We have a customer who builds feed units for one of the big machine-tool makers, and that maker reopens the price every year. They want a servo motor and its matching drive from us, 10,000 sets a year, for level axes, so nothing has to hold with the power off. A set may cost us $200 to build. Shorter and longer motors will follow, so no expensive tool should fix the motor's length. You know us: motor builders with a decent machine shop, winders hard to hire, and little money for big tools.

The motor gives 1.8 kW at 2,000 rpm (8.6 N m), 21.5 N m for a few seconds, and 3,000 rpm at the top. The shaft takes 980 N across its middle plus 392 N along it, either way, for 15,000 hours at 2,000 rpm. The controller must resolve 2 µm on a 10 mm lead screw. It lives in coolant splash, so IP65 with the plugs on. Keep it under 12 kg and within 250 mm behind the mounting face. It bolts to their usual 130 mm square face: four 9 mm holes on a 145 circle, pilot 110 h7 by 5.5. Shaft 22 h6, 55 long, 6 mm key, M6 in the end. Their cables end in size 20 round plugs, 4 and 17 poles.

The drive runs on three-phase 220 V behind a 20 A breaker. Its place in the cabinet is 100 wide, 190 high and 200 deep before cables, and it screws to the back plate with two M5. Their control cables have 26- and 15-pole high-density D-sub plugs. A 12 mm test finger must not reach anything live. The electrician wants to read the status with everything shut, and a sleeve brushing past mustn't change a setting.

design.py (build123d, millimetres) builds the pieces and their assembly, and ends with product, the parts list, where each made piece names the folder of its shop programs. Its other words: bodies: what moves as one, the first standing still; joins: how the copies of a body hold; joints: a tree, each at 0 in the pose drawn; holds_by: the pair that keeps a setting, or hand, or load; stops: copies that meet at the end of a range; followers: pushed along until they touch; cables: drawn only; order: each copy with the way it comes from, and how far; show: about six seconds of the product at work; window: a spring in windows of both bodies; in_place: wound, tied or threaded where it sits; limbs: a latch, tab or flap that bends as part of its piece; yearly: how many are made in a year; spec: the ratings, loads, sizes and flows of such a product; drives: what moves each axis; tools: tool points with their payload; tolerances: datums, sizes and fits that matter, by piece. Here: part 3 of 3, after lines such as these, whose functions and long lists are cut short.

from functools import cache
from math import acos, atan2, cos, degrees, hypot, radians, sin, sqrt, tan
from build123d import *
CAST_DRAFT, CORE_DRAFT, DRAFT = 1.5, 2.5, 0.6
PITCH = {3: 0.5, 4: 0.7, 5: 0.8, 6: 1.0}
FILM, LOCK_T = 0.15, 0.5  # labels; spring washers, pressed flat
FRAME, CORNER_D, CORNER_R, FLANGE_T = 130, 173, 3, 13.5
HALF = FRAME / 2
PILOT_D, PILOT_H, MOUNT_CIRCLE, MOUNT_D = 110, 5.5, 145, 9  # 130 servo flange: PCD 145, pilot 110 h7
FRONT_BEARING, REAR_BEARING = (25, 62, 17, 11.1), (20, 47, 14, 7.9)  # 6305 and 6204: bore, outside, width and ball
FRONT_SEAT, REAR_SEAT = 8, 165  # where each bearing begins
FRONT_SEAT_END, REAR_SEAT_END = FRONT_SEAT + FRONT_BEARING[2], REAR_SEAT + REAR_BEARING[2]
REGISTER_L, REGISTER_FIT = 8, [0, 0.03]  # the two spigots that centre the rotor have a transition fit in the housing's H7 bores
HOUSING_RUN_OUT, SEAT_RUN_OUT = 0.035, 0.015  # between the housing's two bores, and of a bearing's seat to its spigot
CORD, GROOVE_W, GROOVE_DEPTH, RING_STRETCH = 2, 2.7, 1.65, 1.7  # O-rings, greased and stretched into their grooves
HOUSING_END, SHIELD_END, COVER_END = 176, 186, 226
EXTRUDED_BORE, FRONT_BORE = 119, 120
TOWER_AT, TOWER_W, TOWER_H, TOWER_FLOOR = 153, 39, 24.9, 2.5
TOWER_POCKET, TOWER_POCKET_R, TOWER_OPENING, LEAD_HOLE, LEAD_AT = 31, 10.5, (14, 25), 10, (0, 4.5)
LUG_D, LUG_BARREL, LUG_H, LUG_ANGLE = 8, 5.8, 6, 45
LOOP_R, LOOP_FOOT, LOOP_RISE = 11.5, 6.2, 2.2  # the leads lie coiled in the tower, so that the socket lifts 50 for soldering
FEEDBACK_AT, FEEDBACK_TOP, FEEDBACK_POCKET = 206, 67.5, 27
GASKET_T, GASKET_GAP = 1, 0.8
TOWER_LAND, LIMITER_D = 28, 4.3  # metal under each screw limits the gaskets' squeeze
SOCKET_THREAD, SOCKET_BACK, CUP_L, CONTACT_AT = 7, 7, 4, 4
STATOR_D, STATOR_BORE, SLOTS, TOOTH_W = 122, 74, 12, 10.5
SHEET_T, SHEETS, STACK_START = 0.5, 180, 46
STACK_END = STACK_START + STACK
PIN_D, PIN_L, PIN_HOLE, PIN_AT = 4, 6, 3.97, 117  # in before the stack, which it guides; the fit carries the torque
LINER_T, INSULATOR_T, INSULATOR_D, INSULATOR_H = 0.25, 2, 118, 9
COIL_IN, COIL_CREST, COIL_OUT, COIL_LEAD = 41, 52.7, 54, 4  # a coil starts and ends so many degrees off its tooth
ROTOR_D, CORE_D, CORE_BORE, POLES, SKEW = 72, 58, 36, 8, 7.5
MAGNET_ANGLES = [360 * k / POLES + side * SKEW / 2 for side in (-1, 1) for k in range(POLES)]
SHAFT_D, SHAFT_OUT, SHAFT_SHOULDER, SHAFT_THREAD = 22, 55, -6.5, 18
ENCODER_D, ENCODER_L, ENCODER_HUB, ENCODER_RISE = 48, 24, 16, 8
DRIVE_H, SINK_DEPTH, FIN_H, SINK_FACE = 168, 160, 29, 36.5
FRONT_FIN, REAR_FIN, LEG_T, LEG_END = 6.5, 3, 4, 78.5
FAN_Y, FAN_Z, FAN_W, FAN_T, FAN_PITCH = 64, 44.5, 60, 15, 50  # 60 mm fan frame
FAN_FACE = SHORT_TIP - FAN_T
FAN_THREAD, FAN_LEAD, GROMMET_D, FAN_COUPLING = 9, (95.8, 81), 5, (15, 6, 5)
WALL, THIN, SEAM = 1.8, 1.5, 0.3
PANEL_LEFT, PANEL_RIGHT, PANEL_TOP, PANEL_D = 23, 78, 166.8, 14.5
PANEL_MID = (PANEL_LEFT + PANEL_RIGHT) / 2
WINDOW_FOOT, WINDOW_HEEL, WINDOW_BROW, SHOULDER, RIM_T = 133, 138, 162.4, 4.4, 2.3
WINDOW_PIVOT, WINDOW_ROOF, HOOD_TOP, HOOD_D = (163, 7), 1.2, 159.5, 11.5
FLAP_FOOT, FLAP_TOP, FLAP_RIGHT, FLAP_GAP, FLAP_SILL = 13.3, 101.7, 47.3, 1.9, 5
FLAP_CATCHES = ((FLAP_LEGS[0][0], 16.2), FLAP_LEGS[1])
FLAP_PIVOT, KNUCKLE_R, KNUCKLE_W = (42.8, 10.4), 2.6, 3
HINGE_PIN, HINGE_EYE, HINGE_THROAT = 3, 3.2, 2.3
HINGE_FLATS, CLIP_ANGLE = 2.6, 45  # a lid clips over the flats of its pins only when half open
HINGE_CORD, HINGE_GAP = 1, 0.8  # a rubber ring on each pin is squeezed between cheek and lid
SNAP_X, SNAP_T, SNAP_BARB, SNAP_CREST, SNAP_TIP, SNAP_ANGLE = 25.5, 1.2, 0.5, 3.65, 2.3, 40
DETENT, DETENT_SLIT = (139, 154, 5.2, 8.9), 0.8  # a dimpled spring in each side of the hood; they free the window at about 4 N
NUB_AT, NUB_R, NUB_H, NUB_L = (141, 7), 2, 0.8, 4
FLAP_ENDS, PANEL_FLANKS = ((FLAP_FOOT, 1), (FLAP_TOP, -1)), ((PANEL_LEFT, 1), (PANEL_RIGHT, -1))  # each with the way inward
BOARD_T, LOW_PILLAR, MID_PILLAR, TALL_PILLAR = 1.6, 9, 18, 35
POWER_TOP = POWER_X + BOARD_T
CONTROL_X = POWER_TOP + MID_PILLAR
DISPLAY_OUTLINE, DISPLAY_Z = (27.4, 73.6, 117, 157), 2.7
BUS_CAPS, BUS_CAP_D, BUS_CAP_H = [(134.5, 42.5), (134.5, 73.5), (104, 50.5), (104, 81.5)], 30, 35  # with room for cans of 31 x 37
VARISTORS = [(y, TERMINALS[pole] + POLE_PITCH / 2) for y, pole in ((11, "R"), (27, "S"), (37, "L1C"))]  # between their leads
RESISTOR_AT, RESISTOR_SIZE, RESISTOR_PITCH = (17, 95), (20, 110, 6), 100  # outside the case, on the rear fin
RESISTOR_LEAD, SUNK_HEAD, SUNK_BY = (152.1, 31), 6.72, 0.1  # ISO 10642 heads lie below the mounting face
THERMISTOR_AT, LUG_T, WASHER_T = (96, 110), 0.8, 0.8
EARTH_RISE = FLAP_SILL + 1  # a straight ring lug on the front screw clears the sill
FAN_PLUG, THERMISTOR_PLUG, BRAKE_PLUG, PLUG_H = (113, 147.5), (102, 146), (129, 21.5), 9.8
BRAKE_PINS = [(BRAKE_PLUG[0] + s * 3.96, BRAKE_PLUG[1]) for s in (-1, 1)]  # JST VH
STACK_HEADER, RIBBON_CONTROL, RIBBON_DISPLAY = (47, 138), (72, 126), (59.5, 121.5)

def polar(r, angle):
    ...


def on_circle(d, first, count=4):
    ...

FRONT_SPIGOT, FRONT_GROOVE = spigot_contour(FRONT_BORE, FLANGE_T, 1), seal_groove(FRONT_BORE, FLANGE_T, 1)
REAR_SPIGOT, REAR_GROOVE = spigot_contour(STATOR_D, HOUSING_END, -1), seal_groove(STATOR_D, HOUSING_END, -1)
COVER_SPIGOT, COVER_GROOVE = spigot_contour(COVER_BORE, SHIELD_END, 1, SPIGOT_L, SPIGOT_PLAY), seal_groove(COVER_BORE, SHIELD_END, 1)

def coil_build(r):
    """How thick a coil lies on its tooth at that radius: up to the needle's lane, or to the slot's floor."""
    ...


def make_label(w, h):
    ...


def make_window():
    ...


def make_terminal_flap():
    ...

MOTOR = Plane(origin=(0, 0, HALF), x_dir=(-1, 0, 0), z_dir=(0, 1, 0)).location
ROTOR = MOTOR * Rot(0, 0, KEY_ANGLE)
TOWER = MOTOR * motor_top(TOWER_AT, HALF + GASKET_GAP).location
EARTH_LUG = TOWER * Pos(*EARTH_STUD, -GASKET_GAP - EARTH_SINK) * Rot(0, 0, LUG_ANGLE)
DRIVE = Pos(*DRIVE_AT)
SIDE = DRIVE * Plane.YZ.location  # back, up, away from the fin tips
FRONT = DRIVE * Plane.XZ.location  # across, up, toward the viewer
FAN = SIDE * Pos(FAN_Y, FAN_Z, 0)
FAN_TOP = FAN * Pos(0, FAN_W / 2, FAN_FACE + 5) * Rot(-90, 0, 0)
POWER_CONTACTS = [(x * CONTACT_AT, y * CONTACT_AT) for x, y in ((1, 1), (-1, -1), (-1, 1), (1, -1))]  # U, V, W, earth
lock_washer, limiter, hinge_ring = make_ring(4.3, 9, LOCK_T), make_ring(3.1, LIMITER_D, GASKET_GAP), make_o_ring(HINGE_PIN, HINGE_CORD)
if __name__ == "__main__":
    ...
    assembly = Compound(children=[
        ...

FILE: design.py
        *[FRONT * Pos(FLAP_PIVOT[0], edge + way * HINGE_GAP / 2, FLAP_PIVOT[1]) * Rot(90, 0, 0) * hinge_ring
          for edge, way in FLAP_ENDS],  # Flap friction ring
        FRONT * make_window(),  # Window-1
        FRONT * make_terminal_flap(),  # Terminal flap-1
        FRONT * Pos(35.5, 68, PANEL_D) * make_label(19, 34),  # Warning label-1
        FRONT * Pos(PANEL_LEFT, 118.5, 0) * Rot(0, DRAFT - 90, 0) * Pos(8, 0, 0) * make_label(11.5, 25),  # Serial label-1
    ])


# ---- Product

def at(place, x=0, y=0, z=0):
    return list((place * Pos(x, y, z)).position)


def along(place, x, y, z):
    return [round(a - b, 6) for a, b in zip(at(place, x, y, z), at(place))]


def copies(name, count):
    return [f"{name}-{k + 1}" for k in range(count)]


def made(name, material, finish, **more):
    return {name: {"folder": name.lower().replace(" ", "_"), "material": material, "finish": finish, **more}}


def bought(what, material, finish, grams, **more):
    return {"bought": what, "material": material, "finish": finish, "grams": grams, **more}


def pillar(length):
    threads = [{"male": True, "d": 3, "pitch": PITCH[3], "from": [0, 0, 0], "to": [0, 0, -6]},
               {"male": False, "d": 3, "pitch": PITCH[3], "from": [0, 0, length], "to": [0, 0, length - 7.5]}]
    return bought(f"hexagon spacer M3 x {length}, male-female", "brass", "brass", round(0.2 * length, 1), threads=threads)


def in_line(face, datum, seat, run_out=SEAT_RUN_OUT):
    """A joint face, a datum diameter and a seat, both as (diameter, z, fit), that are cut in one chucking and run true."""
    datum, seat = ({"at": [d / 2, 0, z], "size": fit} for d, z, fit in (datum, seat))
    return {"general": "ISO 2768-mK", "datums": [[HALF - 2, 0, face], datum["at"]], "features": [datum, {**seat, "position": run_out}]}


def cable(d, finish, place, *stations):
    return {"d": d, "finish": finish, "through": [["frame", at(place, *point), along(place, *way)] for point, way in stations]}


def coil_end(r, angle):
    return (*polar(r, angle), STACK_END + INSULATOR_T + coil_build(r))


def coil_link(r, start, r_end, end):
    """A sleeved wire round the stator from one coil to another."""
    level, rise = coil_end(r, 0)[2] + 6.5, degrees(6.5 / r)
    over = [((*polar(r, a), level), (*polar(1, a + 90), 0)) for a in (start + rise, (start + end) / 2, end - rise)]
    return cable(2, "copper", MOTOR, (coil_end(r, start), (0, 0, 1)), *over, (coil_end(r_end, end), (0, 0, -1)))


def tower_loop(contact):
    """Stations of a lead's turn round the inside of the tower, up to its cup."""
    turns = [degrees(atan2(contact[1], contact[0])) + 45 + 90 * k for k in range(4)]
    return [*[((*polar(LOOP_R, a), LOOP_FOOT + k * LOOP_RISE), (*polar(1, a + 90), 0.1)) for k, a in enumerate(turns)],
            ((*contact, TOWER_H + GASKET_GAP - SOCKET_BACK - CUP_L), (*polar(1, turns[-1] + 180), 0.5))]


def phase_lead(r, angle, contact, colour):
    x, height, station = coil_end(r, angle - COIL_LEAD)
    bush = [a + 0.4 * b for a, b in zip(LEAD_AT, contact)]
    return cable(2, f"{colour} rubber", TOWER, ((x, TOWER_AT - station, height - HALF - GASKET_GAP), (0, -1, 0)),
                 *[((*bush, z), (0, 0, 1)) for z in (STATOR_D / 2 - HALF - GASKET_GAP, TOWER_FLOOR + 1)], *tower_loop(contact))


def fan_tail(side, colour):
    long, _, high = FAN_COUPLING
    return cable(1.1, f"{colour} rubber", FAN_TOP, ((-23, side, 0), (0, 0, 1)), ((-18, side, 5), (1, 0, 0)), ((-long / 2, side, high / 2), (1, 0, 0)))


def fan_lead(side, colour):
    y, z, notch = FAN_LEAD[0], FAN_LEAD[1] + side, FAN_PLUG[1] + side
    coupling = (FAN_Y + FAN_COUPLING[0] / 2, FAN_Z + FAN_W / 2 + FAN_COUPLING[2] / 2 + side, FAN_FACE + 5)
    return cable(1.1, f"{colour} rubber", SIDE, (coupling, (1, 0, 0)), ((86, z, 11.5), (1, 0, 0.2)), ((94, z, 18), (0.4, 0, 1)),
                 ((y, z, FIN_H - 2), (0, 0, 1)), ((y, z, SINK_FACE), (0, 0, 1)), ((99.3 - side, z + 3.5, 41.1), (1, 1, 0)),
                 ((135 - side, 125, 39.5), (0, 1, 0)), ((135 - side, 141, 39.5), (0, 1, 0)), ((135 - side, notch, 46), (0, 0, 1)),
                 ((135, notch, 60), (0, 0, 1)), ((124, notch, 71), (-1, 0, 0)), ((FAN_PLUG[0] + 2 * side, FAN_PLUG[1], POWER_TOP + PLUG_H), (0, 0, -1)))


def thermistor_lead(side):
    y, z = THERMISTOR_PLUG
    return cable(1, "black rubber", SIDE, ((THERMISTOR_AT[0] + 14, THERMISTOR_AT[1] + side, SINK_FACE + 2), (1, 0, 0)),
                 ((126 - side, 128, 38.5), (0, 1, 0)), ((126 - side, 137, 38.5), (0, 1, 0)), ((126 - side, z, 48), (0, 0, 1)),
                 ((126 - side, z - 1, 62), (0, 0, 1)), ((114, z - 2, 74 - side), (-1, 0, 0)), ((y + 2 * side, z, POWER_TOP + PLUG_H), (0, 0, -1)))


def resistor_lead(side):
    """Through a grommet and a board notch of their own, far from all that is safe to touch."""
    y, z = RESISTOR_LEAD[0], RESISTOR_LEAD[1] + 0.8 * side
    foot = (SINK_DEPTH - REAR_FIN - RESISTOR_SIZE[2] / 2, RESISTOR_AT[1] - RESISTOR_SIZE[1] / 2, RESISTOR_AT[0] + 3 * side)
    level = POWER_TOP + 21.5 + 1.5 * side
    return cable(1.5, "white rubber", SIDE, (foot, (0, -1, 0)), *[((y, z, x), (0, 0, 1)) for x in (FIN_H - 2, SINK_FACE, POWER_TOP + 8)],
                 ((143, 26.9, level), (-1, -0.45, 0)), ((*BRAKE_PINS[side < 0], POWER_TOP + 16), (0, 0, -1)))


def ribbon_wire(pole):
    """From the display, back between the two boards, and round into the plug on the control board's rear edge."""
    lane, mouth, z = POWER_TOP + 7.5, RIBBON_CONTROL[0] + 8, RIBBON_CONTROL[1] + pole
    r = (CONTROL_X - 2.3 - lane) / 2
    return cable(1, "grey rubber", DRIVE, ((RIBBON_DISPLAY[0] + pole, 8 - DISPLAY_Z, RIBBON_DISPLAY[1]), (0, 1, 0)), ((lane, 40, z), (0, 1, 0)),
                 ((lane, mouth + 8, z), (0, 1, 0)), ((lane + r, mouth + 8 + r, z), (1, 0, 0)),
                 *[((lane + 2 * r, y, z), (0, -1, 0)) for y in (mouth + 8, mouth)])


def opens_to(face, edge, label=0):
    """The angle at which a lid, its outer face that far from its pin, meets an edge that lies beside that face."""
    return round(degrees(atan2(edge, face) + acos((face + label) / hypot(edge, face))))


def flap_catch(name, y0, y1):
    root = PANEL_D - WALL - 0.5
    return {"name": name, "of": "Terminal flap-1", "box": [[SNAP_X - SNAP_BARB - 0.2, y0 - 0.1, 0], [SNAP_X + 2 * SNAP_T, y1 + 0.1, root]],
            "at": at(FRONT, SNAP_X + SNAP_T / 2, (y0 + y1) / 2, root), "axis": along(FRONT, 0, -1, 0), "range": [0, 4]}


def window_detent(name, flank, way):
    tip, root, low, high = DETENT
    x, spare = flank + way * (THIN + SEAM + WALL / 2), DETENT_SLIT / 2
    return {"name": name, "of": "Front panel-1", "box": [[x - THIN, tip - spare, low - spare], [x + THIN, root, high + spare]],
            "at": at(FRONT, x, root, NUB_AT[1]), "axis": along(FRONT, 0, 0, way), "range": [0, 3]}


def put(names, way, travel):
    return {"put": [names] if isinstance(names, str) else names, "from": way, "travel": travel}


def clipped(lid, pivot, axis, way):
    return {**put(lid, way, 15), "turn": {"at": pivot, "axis": axis, "angle": CLIP_ANGLE}}


def stacked(sheets):
    return [{"put": sheets[:1]}, *[put(sheet, BEHIND, 1) for sheet in sheets[1:]]]


AHEAD, BEHIND, ABOVE, LEFT, RIGHT = [0, -1, 0], [0, 1, 0], [0, 0, 1], [-1, 0, 0], [1, 0, 0]
STATOR_SHEETS, ROTOR_SHEETS = copies("Stator sheet", SHEETS), copies("Rotor sheet", SHEETS)
MAGNETS, COILS, LINERS, WEDGES = copies("Magnet", 2 * POLES), copies("Coil", SLOTS), copies("Slot liner", SLOTS), copies("Slot wedge", SLOTS)
SEPARATORS, ROTOR_PACKS = copies("Phase separator", SLOTS), (ROTOR_SHEETS[:SHEETS // 2], ROTOR_SHEETS[SHEETS // 2:][::-1])
BULKY = copies("Bus capacitor", len(BUS_CAPS)) + copies("Varistor", len(VARISTORS))
PHASES = [(44, 60, "red"), (47.5, 90, "white"), (51, 120, "blue")]  # radius of the links, first coil, colour
WINDOW_AT, FLAP_AT = at(FRONT, PANEL_MID, *WINDOW_PIVOT), at(FRONT, FLAP_PIVOT[0], FLAP_FOOT, FLAP_PIVOT[1])
WINDOW_OPEN = opens_to(PANEL_TOP - WINDOW_PIVOT[0], WINDOW_PIVOT[1] - RIM_T)
FLAP_OPEN = opens_to(PANEL_D - FLAP_PIVOT[1], FLAP_RIGHT - FLAP_PIVOT[0], FILM)
CATCHES = [flap_catch(f"{end} catch", *span) for end, span in zip(("lower", "upper"), FLAP_CATCHES)]
DETENTS = [window_detent(f"{side} detent", *flank) for side, flank in zip(("left", "right"), PANEL_FLANKS)]
GREY, BLACK = "#505455 plastic", "black paint"
ENCODER = "hollow-shaft encoder 48 mm, 2500 lines with commutation tracks, 5 V, D-bore 9, slotted stator coupling"
FAN_UNIT = "fan 60 x 60 x 15 with brushless motor, 24 V 2 W"
HD26, HD15 = "D-sub socket HD 26, angled", "D-sub socket HD 15, angled"

product = {
    "name": "AC servo motor with drive",
    "yearly": 10000,
    "pieces": {
        **made("Housing", "aluminium 6063-T6", BLACK),
        **made("Front flange", "aluminium A356", "aluminium"),
        **made("Rear shield", "aluminium A356", BLACK),
        **made("Encoder cover", "aluminium A380", BLACK),
        **made("Power tower", "aluminium A380", BLACK),
        **made("Tower gasket", "rubber NBR", "black rubber"),
        **made("Stator sheet", "electrical steel M400-50A", "steel"),
        **made("Slot liner", "PET", "white plastic"),
        **made("Slot wedge", "PET", "white plastic"),
        **made("Phase separator", "PET", "white plastic"),
        **made("End insulator", "PA6-GF30 V0", "black plastic"),
        **made("Shaft", "steel C45", "steel"),
        **made("Rotor sheet", "electrical steel M400-50A", "steel"),
        **made("Balance ring", "aluminium 6061-T6", "aluminium"),
        **made("Heat sink", "aluminium 6063-T6", "aluminium"),
        **made("Fan guard", "PC-ABS V0", GREY),
        **made("Case", "PC-ABS V0", GREY),
        **made("Front panel", "PC-ABS V0", GREY),
        **made("Window", "PC", "#16191b plastic"),  # smoked, so that lit digits show through
        **made("Keypad", "silicone", "grey rubber"),
        **made("Terminal flap", "PC-ABS V0", GREY),
        **made("Insulating sheet", "PET", "white plastic"),
        **made("Power board", "FR4", "green plastic"),
        **made("Control board", "FR4", "green plastic"),
        **made("Display board", "FR4", "green plastic"),
        # Only the wire is bought; a coil is wound on its tooth and drawn as one solid
        "Coil": bought("enamelled copper wire 1.0, class F, twice 24 turns needle-wound on the tooth, in parallel", "copper", "copper", 78),
        "Magnet": bought("NdFeB segment magnet N38SH, 45 x 23 x 7", "NdFeB", "nickel", 41),
        "Magnet wrap": bought("resin-impregnated glass banding tape 0.3", "glass fibre", "#d8cf9a plastic", 11),
        "Stator pin": {"bought": f"ISO2338 {PIN_D}x{PIN_L}"},
        "Key": bought("parallel key DIN 6885 A 6 x 6 x 28", "steel C45", "steel", 7.5),
        **{f"{end} bearing {ring}": bought("sealed ball bearing {}-2RS, {} x {} x {}".format(code, *sizes), "bearing steel 100Cr6", "steel", grams / 2)
           for end, code, sizes, grams in (("Front", 6305, FRONT_BEARING, 232), ("Rear", 6204, REAR_BEARING, 106)) for ring in ("inner", "outer")},
        "Bore circlip": bought("circlip DIN 472 62 x 2", "spring steel", "blackened steel", 11, flexible=True),
        "Shaft circlip": bought("circlip DIN 471 25 x 1.2", "spring steel", "blackened steel", 2, flexible=True),
        "Wave washer": bought("wave spring washer for a 47 bearing, 3.8 free, 130 N at 2.0", "spring steel", "blackened steel", 2, flexible=True),
        "Shaft seal": bought("rotary shaft seal 24 x 40 x 7, NBR", "rubber NBR", "black rubber", 9),

        **{f"{name} O-ring": {"bought": f"ORING {groove[0] - RING_STRETCH:g}x{CORD}"}
           for name, groove in (("Front", FRONT_GROOVE), ("Rear", REAR_GROOVE), ("Cover", COVER_GROOVE))},
        # The screws of motor and fan that have no lock washer are set with thread-locker.
        "Flange screw": {"bought": "ISO4762 M6x20", "finish": "blackened steel"},
        "Shield screw": {"bought": "ISO4762 M5x20", "finish": "blackened steel"},
        "Cover screw": {"bought": "ISO4762 M4x12", "finish": "blackened steel"},
        "Hub screw": {"bought": "ISO4762 M4x10"},
        "Encoder screw": {"bought": "ISO7045 M3x5"},
        "Socket screw": {"bought": "ISO7045 M3x10", "finish": "blackened steel"},
        **{f"{name} screw": {"bought": "ISO7045 M3x8"} for name in ("Tower", "Thermistor", "Board", "Case")},
        "Resistor screw": {"bought": "ISO10642 M3x8"},
        "Motor earth screw": {"bought": "ISO7045 M4x6"},
        "Fan screw": {"bought": "ISO7045 M3x25"},
        "Module screw": {"bought": "ISO7045 M4x12"},
        "Earth screw": {"bought": "ISO7045 M4x8"},
        "Front earth screw": {"bought": "ISO7045 M4x16"},
        "Earth spacer": bought(f"spacer sleeve 4.3 x {LUG_D} x {EARTH_RISE}", "brass", "nickel", 1.8),
        "Earth washer": {"bought": "ISO7089 M4"},
        **{f"{name} lock washer": {"bought": "DIN137 M4"} for name in ("Hub", "Earth")},
        "Lug lock washer": bought("serrated lock washer DIN 6798 A 4.3", "spring steel", "zinc steel", 0.1),
        **{f"{lid} friction ring": {"bought": f"ORING {HINGE_PIN}x{HINGE_CORD}", "material": "silicone"} for lid in ("Window", "Flap")},
        "Display screw": {"bought": "TAPPING 2.2x6.5"},
        "Encoder": bought(ENCODER, "aluminium", "dark grey plastic", 85),
        "Encoder hub": bought(ENCODER, "brass", "brass", 15),
        "Encoder spring": bought(ENCODER, "stainless steel 301", "steel", 2.7, flexible=True),
        "Earth lug": bought("angled ring terminal M4, 1.5 mm2", "copper", "tin", 0.6),
        "Socket gasket": bought("flange gasket for shell 20, NBR 1 mm", "rubber NBR", "black rubber", 1),
        "Gasket spacer": bought(f"spacer ring 3.1 x {LIMITER_D} x {GASKET_GAP}", "stainless steel 304", "steel", 0.05),
        "Power socket": bought("round socket MS3102A20-4P, 4 pins, 23 A", "aluminium", BLACK, 38),
        "Encoder socket": bought("round socket MS3102A20-29P, 17 pins", "aluminium", BLACK, 40),
        "Dust cap": bought("tethered dust cap for shell 20", "TPE", "#1c1e20 plastic", 9),
        **{name: bought("self-adhesive label", "PET", "white plastic", 0.2) for name in ("Nameplate", "Test sticker", "Warning label", "Serial label")},
        "Fan frame": bought(FAN_UNIT, "PBT-GF30", "black plastic", 30),
        "Fan rotor": bought(FAN_UNIT, "PBT-GF30", "black plastic", 12),
        "Grommet": bought("push-in grommet for a 5 hole", "rubber EPDM", "black rubber", 0.2),
        "Lead bush": bought("push-in grommet for a 10 hole", "rubber EPDM", "black rubber", 0.3),
        # Module, resistor and thermistor lie on the sink with a film of thermal paste, which is not drawn
        "Power module": bought("power module 600 V 50 A: rectifier, brake switch, inverter and gate drivers", "epoxy", "black plastic", 46),
        "Braking resistor": bought("flat aluminium-clad resistor 40 ohm 60 W, with thermal fuse and double-insulated leads", "aluminium", "aluminium", 36,
                                   threads=[{"male": False, "d": 3, "pitch": PITCH[3], "from": [*spot, 0], "to": [*spot, RESISTOR_SIZE[2]]}
                                            for spot in on_circle(RESISTOR_PITCH, 90, 2)]),
        "Varistor": bought("disc varistor 10 mm, 470 V, leads bent at 7.62", "epoxy", "blue plastic", 1.5),
        "Thermistor": bought("NTC thermistor 10k in a ring lug", "copper", "tin", 1.5),
        "Bus capacitor": bought("snap-in electrolytic capacitor 390 uF 400 V 105 C, 30 x 35", "aluminium", "#1b2440 plastic", 36),
        "Terminal strip": bought("barrier terminal strip, 10 poles at 7.62, 300 V 20 A, angled pins", "PBT-GF30 V0", "black plastic", 32),
        "Charge lamp": bought("red LED 3 mm in an angled holder", "PA6", "#3a1512 plastic", 0.6),
        # Each of these plugs pulls out of its header; the pair is drawn as one piece
        "Fan plug": bought("JST XH header and plug, 2 poles", "PA6", "white plastic", 0.5),
        "Fan coupling": bought("wire-to-wire plug and socket, 2 poles at 1.25, on an adhesive pad", "PA6", "white plastic", 0.4),
        "Thermistor plug": bought("JST XH header and plug, 2 poles, red", "PA6", "red plastic", 0.5),
        "Resistor plug": bought("JST VH header and plug, 2 poles at 7.92, 10 A", "PA6", "white plastic", 1.5),
        "Control ribbon plug": bought("JST PH angled header and plug, 6 poles", "PA6", "white plastic", 1),
        "Display ribbon plug": bought("JST PH header and plug, 6 poles", "PA6", "white plastic", 1),
        "Board header": bought("stacking pin header 2 x 10 at 2.54", "PA6", "black plastic", 2),
        "Board socket": bought("pin socket 2 x 10 at 2.54", "PA6", "black plastic", 2),
        "Serial socket": bought("mini-DIN socket, 8 poles, angled", "PBT-GF30", "black plastic", 5),
        "Control socket": bought(HD26, "PBT-GF30", "black plastic", 9),
        "Control socket shell": bought(HD26, "steel", "nickel", 5),
        "Feedback socket": bought(HD15, "PBT-GF30", "black plastic", 7),
        "Feedback socket shell": bought(HD15, "steel", "nickel", 4),
        "Feedback cap": bought("dust cap for a D-sub socket, shell E", "LDPE", "#c3c6cc plastic", 1),
        "Low pillar": pillar(LOW_PILLAR),
        "Mid pillar": pillar(MID_PILLAR),
        "Tall pillar": pillar(TALL_PILLAR),
    },
    "bodies": {
        "frame": ["Housing-1"],  # motor and drive stand apart, and in use each is bolted down; they share this body
        "rotor": ["Shaft-1", "Key-1", *ROTOR_SHEETS, *copies("Balance ring", 2), *MAGNETS, "Magnet wrap-1", "Front bearing inner-1",
                  "Rear bearing inner-1", "Shaft circlip-1", "Encoder hub-1", "Hub lock washer-1", "Hub screw-1"],
        "fan": ["Fan rotor-1"],
        "window": ["Window-1"],
        "flap": ["Terminal flap-1", "Warning label-1"],
    },
    "joins": [
        *[[a, b, "weld"] for a, b in zip(STATOR_SHEETS, STATOR_SHEETS[1:])],  # three seams along the stack
        *[[sheet, "Housing-1", "press"] for sheet in STATOR_SHEETS],  # a shrink fit: the housing goes on at 180 C
        ["Stator pin-1", "Housing-1", "press"],
        *[[a, b, "glue"] for a, b in zip(LINERS, COILS)],  # the whole winding is impregnated with varnish
        *[[a, b, "glue"] for strips in (WEDGES, SEPARATORS) for a, b in zip(strips, LINERS)],
        *[[c, end, "glue"] for c in COILS for end in copies("End insulator", 2)],
        *[[a, b, "weld"] for pack in ROTOR_PACKS for a, b in zip(pack, pack[1:])],  # by laser, along four ribs, on a keyed mandrel
        *[[name, "Shaft-1", "press"] for name in (*ROTOR_SHEETS, *copies("Balance ring", 2), "Key-1", "Front bearing inner-1", "Rear bearing inner-1")],
        *[[name, ROTOR_SHEETS[SHEETS // 4 + k // POLES * SHEETS // 2], "glue"] for k, name in enumerate(MAGNETS)],
        *[["Magnet wrap-1", name, "glue"] for name in MAGNETS],
        ["Shaft seal-1", "Front flange-1", "press"], ["Lead bush-1", "Housing-1", "press"],
        ["Dust cap-1", "Power socket-1", "press"], ["Dust cap-2", "Encoder socket-1", "press"],
        ["Nameplate-1", "Housing-1", "glue"], ["Test sticker-1", "Housing-1", "glue"],
        ["Warning label-1", "Terminal flap-1", "glue"], ["Serial label-1", "Front panel-1", "glue"],
        *[[name, "Heat sink-1", "press"] for name in copies("Grommet", 2)], ["Feedback cap-1", "Feedback socket shell-1", "press"],
        *[[name, "Power board-1", "solder"] for name in ("Power module-1", *BULKY, "Terminal strip-1", "Charge lamp-1",
                                                         "Fan plug-1", "Thermistor plug-1", "Resistor plug-1", "Board header-1")],
        *[[name, "Control board-1", "solder"] for name in (*copies("Serial socket", 2), "Control socket-1", "Feedback socket-1",
                                                           "Board socket-1", "Control ribbon plug-1")],
        ["Display ribbon plug-1", "Display board-1", "solder"],
        *[[name, "Power board-1", "glue"] for name in BULKY],  # against shaking
        ["Window-1", "Front panel-1", "snap"], ["Terminal flap-1", "Front panel-1", "snap"],  # eyes clip over pins and turn on them
        ["Insulating sheet-1", "Power module-1", "glue"], ["Fan coupling-1", "Fan frame-1", "glue"],  # adhesive pads
    ],
    "joints": [
        {"name": "shaft", "type": "hinge", "on": "frame", "moves": "rotor", "at": at(MOTOR, z=FRONT_SEAT), "axis": AHEAD},
        {"name": "fan", "type": "hinge", "on": "frame", "moves": "fan", "at": at(FAN, z=FAN_FACE + FAN_T / 2), "axis": RIGHT},
        {"name": "window", "type": "hinge", "on": "frame", "moves": "window", "at": WINDOW_AT, "axis": LEFT,
         "range": [0, WINDOW_OPEN], "holds_by": ["Window friction ring-1", "Window-1"]},
        {"name": "flap", "type": "hinge", "on": "frame", "moves": "flap", "at": FLAP_AT, "axis": ABOVE,
         "range": [0, FLAP_OPEN], "holds_by": ["Flap friction ring-1", "Terminal flap-1"]},
    ],
    "tolerances": {
        "Housing": in_line(HOUSING_END, (STATOR_D, STACK_END, "H7"), (FRONT_BORE, FLANGE_T + REGISTER_L, "H7"), HOUSING_RUN_OUT),
        "Front flange": in_line(FLANGE_T, (FRONT_BORE, FRONT_GROOVE[2] + 1, REGISTER_FIT), (FRONT_BEARING[1], FRONT_SEAT_END - 1, "H7")),
        "Rear shield": in_line(HOUSING_END, (STATOR_D, REAR_GROOVE[1] - 1, REGISTER_FIT), (REAR_BEARING[1], REAR_SEAT_END - 1, "H7")),
    },
    "limbs": CATCHES + DETENTS,
    "followers": [{"joint": limb["name"], "between": [limb["name"], other], "toward": -1}
                  for limbs, other in ((CATCHES, "Front panel-1"), (DETENTS, "Window-1")) for limb in limbs],
    "stops": [{"joint": joint, "at": angle, "between": [lid, "Front panel-1"]}
              for joint, angle, lid in (("window", 0, "Window-1"), ("window", WINDOW_OPEN, "Window-1"),
                                        ("flap", 0, "Terminal flap-1"), ("flap", FLAP_OPEN, "Warning label-1"))],
    # Hot, 96 turns a phase give 1.05 N m an ampere: 8.6 N m at 8.2 A, 21.5 N m at 21 A, and 189 V between lines at 3,000 rpm (cold 208 V).
    # The peak lasts seconds and holds to 2,000 rpm; above that the bus voltage limits it.
    "drives": [{"joint": "shaft", "by": ["Coil-1", "Magnet-1"], "rated": 8.6, "peak": 21.5, "speed": 18000, "brake": False},
               {"joint": "fan", "by": ["Fan frame-1", "Fan rotor-1"], "rated": 0.002, "peak": 0.004, "speed": 27000, "brake": False}],
    "tools": [{"on": "Shaft-1", "at": at(MOTOR, z=-SHAFT_OUT / 2), "payload_kg": 100}],  # a pull of 980 N across the shaft, not a weight
    # Supplies:
    #   3 x 220 V, 10 A (23 A for seconds at peak torque): the cabinet's 20 A breaker and contactor, terminals R S T, varistors, the module's
    #     rectifier, soft start, 310 V bus (7 A, 29 A crest). Four capacitors share 11.5 A of ripple; each bears about 3.4 A at 60 C.
    #   220 V, 0.1 A: terminals L1C L2C, a ceramic fuse in each line, varistor, switching supply, 24 V 0.42 A for the fan and the converters below.
    #   15 V, 0.08 A: isolated converter, for gate drivers and relay. 5 V, 1 A: step-down converter, for logic, encoder and display.
    # Loads and inputs:
    #   Motor: inverter, terminals U V W, the installer's cable, power socket, three phase leads; earth wire to its own screw.
    #   Encoder: its lead, encoder socket, the installer's cable, feedback socket, line receivers.
    #   Fan: 24 V, fan plug, a lead through the grommet, the coupling under the guard. Thermistor: its lead and plug, an analogue input.
    #   Braking resistor: the module's brake switch, resistor plug, two leads. The plug is pulled when a larger one goes on B and P.
    #   Display and keys: ribbon cable. Host: command, pulses, encoder tracks A B Z and four 20 mA outputs on the control socket.
    #   Stop, enable, home and limit switches: control socket, optocouplers. When the stop loop opens the processor brakes the motor,
    #     and half a second later a timer blocks the six gate signals (stop category 1).
    "cables": [
        *[coil_link(r, first + 90 * k + COIL_LEAD, r, first + 90 * (k + 1) - COIL_LEAD) for r, first, _ in PHASES for k in range(3)],
        *[coil_link(r0, a0 + 270 + COIL_LEAD, r1, a1 + 270 + COIL_LEAD) for (r0, a0, _), (r1, a1, _) in zip(PHASES, PHASES[1:])],  # star point
        *[phase_lead(r, first, contact, colour) for (r, first, colour), contact in zip(PHASES, POWER_CONTACTS)],
        cable(2, "green rubber", TOWER, (at(TOWER.inverse() * EARTH_LUG, LUG_BARREL, 0, LUG_H), (0.5, 0, 1)), *tower_loop(POWER_CONTACTS[3])),
        cable(5, "grey rubber", MOTOR, ((9, -ENCODER_D / 2 - 2, FEEDBACK_AT), (1, 0, 0)), ((32, 0, FEEDBACK_AT), (0, 1, 0)),
              ((16, 28, FEEDBACK_AT), (-1, 0.6, 0)),  # the loop lets the cover come off before the plug does
              ((0, FEEDBACK_TOP + GASKET_GAP - SOCKET_BACK - CUP_L, FEEDBACK_AT), (0, 1, 0))),
        *[lead(side, colour) for lead in (fan_tail, fan_lead) for side, colour in ((-0.6, "red"), (0.6, "black"))],
        *[thermistor_lead(side) for side in (-0.55, 0.55)],
        *[resistor_lead(side) for side in (-1, 1)],
        *[ribbon_wire(pole) for pole in range(-5, 6, 2)],
    ],
    # Leads have no steps of their own: each is laid and connected before what covers it goes on
    "order": [
        {"put": ["Housing-1"]}, put("Stator pin-1", ABOVE, 10),
        {"group": "stator", "steps": [
            *stacked(STATOR_SHEETS), put(LINERS, BEHIND, 100), put("End insulator-1", AHEAD, 10), put("End insulator-2", BEHIND, 10),
            {"put": COILS, "in_place": "wound"}, put(SEPARATORS, BEHIND, 120), put(WEDGES, BEHIND, 110)]},
        put("@stator", BEHIND, 150),
        {"group": "rotor", "steps": [
            *stacked(ROTOR_PACKS[0] + ROTOR_PACKS[1]), put("Balance ring-1", AHEAD, 10), put("Shaft-1", AHEAD, 170),
            put("Balance ring-2", BEHIND, 80), *[put(name, along(ROTOR, *polar(1, angle), 0), 15) for name, angle in zip(MAGNETS, MAGNET_ANGLES)],
            {"put": ["Magnet wrap-1"], "in_place": "wound"}, put(["Rear bearing inner-1", "Rear bearing outer-1"], BEHIND, 45),
            {"group": "front end", "steps": [
                {"put": ["Front flange-1"]}, put(["Front bearing inner-1", "Front bearing outer-1"], BEHIND, 30),
                put("Bore circlip-1", BEHIND, 15), put("Front O-ring-1", BEHIND, 20)]},
            put("@front end", AHEAD, 90), put("Shaft circlip-1", AHEAD, 70)]},
        put("@rotor", AHEAD, 200), put(copies("Flange screw", 4), AHEAD, 30),
        {"group": "rear end", "steps": [
            {"put": ["Rear shield-1"]}, put("Wave washer-1", AHEAD, 25), put("Rear O-ring-1", AHEAD, 15), put("Cover O-ring-1", BEHIND, 15)]},
        put("@rear end", BEHIND, 50), put(copies("Shield screw", 4), BEHIND, 30), put("Shaft seal-1", AHEAD, 60),
        put(["Encoder-1", "Encoder spring-1", "Encoder hub-1"], BEHIND, 25), put("Hub lock washer-1", BEHIND, 15), put("Hub screw-1", BEHIND, 25),
        # Phasing: direct current from U to V holds the rotor; the encoder is turned in its slots to the edge of track U and screwed tight.
        put(copies("Encoder screw", 2), BEHIND, 35), put("Encoder cover-1", BEHIND, 35), put(copies("Cover screw", 4), BEHIND, 50),
        put(["Lead bush-1", "Earth lug-1"], ABOVE, 10), put("Lug lock washer-1", ABOVE, 10), put("Motor earth screw-1", ABOVE, 15),
        put("Tower gasket-1", ABOVE, 10), put("Power tower-1", ABOVE, 10), put(copies("Tower screw", 4), ABOVE, 35),
        put(copies("Socket gasket", 2), ABOVE, 10), put(copies("Gasket spacer", 8), ABOVE, 5),
        put(["Power socket-1", "Encoder socket-1"], ABOVE, 20), put(copies("Socket screw", 8), ABOVE, 35), put(copies("Dust cap", 2), ABOVE, 25),
        put("Key-1", along(ROTOR, 0, 1, 0), 10), put(["Nameplate-1", "Test sticker-1"], ABOVE, 5),
        {"group": "drive", "steps": [
            {"put": ["Heat sink-1"]}, put(copies("Grommet", 2), RIGHT, 12), put(copies("Low pillar", 8), RIGHT, 10),
            put("Braking resistor-1", LEFT, 30), put(copies("Resistor screw", 2), BEHIND, 12),
            put("Thermistor-1", RIGHT, 12), put("Thermistor screw-1", RIGHT, 15), put("Earth spacer-1", AHEAD, 12),
            *[put(f"Earth {part}-{k}", way, 12) for k, way in ((1, AHEAD), (2, RIGHT)) for part in ("washer", "lock washer")],
            put("Front earth screw-1", AHEAD, 20), put("Earth screw-1", RIGHT, 12),
            # The module is soldered on a jig that has the sink's holes and pillars, and is screwed down through the board.
            {"group": "power stage", "steps": [
                {"put": ["Power module-1"]}, put("Insulating sheet-1", RIGHT, 12), put("Power board-1", RIGHT, 10),
                put(["Terminal strip-1", "Charge lamp-1"], LEFT, 10),
                put([*BULKY, "Fan plug-1", "Thermistor plug-1", "Resistor plug-1", "Board header-1"], RIGHT, 10)]},
            put("@power stage", RIGHT, 25), put(copies("Mid pillar", 4) + copies("Tall pillar", 4), RIGHT, 10),
            put(copies("Module screw", 2), RIGHT, 25),
            put(["Fan frame-1", "Fan rotor-1"], LEFT, 25), put("Fan coupling-1", ABOVE, 5),
            put("Fan guard-1", LEFT, 25), put(copies("Fan screw", 2), LEFT, 35),
            {"group": "controller", "steps": [
                {"put": ["Control board-1"]}, put(["Control socket-1", "Control socket shell-1"], LEFT, 10),
                put(["Feedback socket-1", "Feedback socket shell-1"], LEFT, 10), put("Serial socket-1", LEFT, 15), put("Serial socket-2", LEFT, 15),
                put(["Board socket-1", "Control ribbon plug-1"], LEFT, 10)]},
            put("@controller", RIGHT, 20), put(copies("Board screw", 4), RIGHT, 12),
            {"group": "front", "steps": [
                {"put": ["Front panel-1"]}, put("Keypad-1", BEHIND, 20), put("Display board-1", BEHIND, 20), put("Display ribbon plug-1", BEHIND, 20),
                put(copies("Display screw", 4), BEHIND, 20), put("Window friction ring-1", LEFT, 5), put("Window friction ring-2", RIGHT, 5),
                *[{"put": [f"Flap friction ring-{k + 1}"], "path": [[0, 0, 5 * way], [0, -10, 0]]} for k, (_, way) in enumerate(FLAP_ENDS)],
                clipped("Window-1", WINDOW_AT, LEFT, along(FRONT, 0, *polar(1, CLIP_ANGLE))), clipped("Terminal flap-1", FLAP_AT, ABOVE, AHEAD)]},
            put("@front", AHEAD, 30), put("Case-1", RIGHT, 55), put(copies("Case screw", 4), RIGHT, 15),  # the case locks the front's hooks
            put("Feedback cap-1", AHEAD, 12), put("Warning label-1", AHEAD, 5), put("Serial label-1", LEFT, 5)]},
        put("@drive", AHEAD, 20),
    ],
    "show": [
        {"move": {"window": 95, "flap": 85}, "seconds": 1},
        {"move": {"flap": 0}, "light": True, "seconds": 0.7},
        {"move": {"shaft": 90, "fan": 720}, "seconds": 0.7},
        {"move": {"shaft": -90, "fan": 1440}, "seconds": 0.8},
        {"move": {"shaft": 1080, "fan": 3600}, "seconds": 2, "steady": True},
        {"move": {"window": 0, "fan": 4320}, "seconds": 0.8},
    ],
    "spec": {"grams": 12700, "volts": 220, "watts": 1800, "mates": [["Front flange-1", f"PCD {MOUNT_CIRCLE}"], ["Shaft-1", "M6"]],
             "loads": [{"on": "Shaft-1", "newtons": 980, "way": [0, 0, -1], "at": at(MOTOR, z=-SHAFT_OUT / 2)},
                       {"on": "Shaft-1", "newtons": 392, "way": BEHIND, "at": at(MOTOR, z=-SHAFT_OUT)},
                       {"joint": "shaft", "newton_metres": 21.5}]},
}
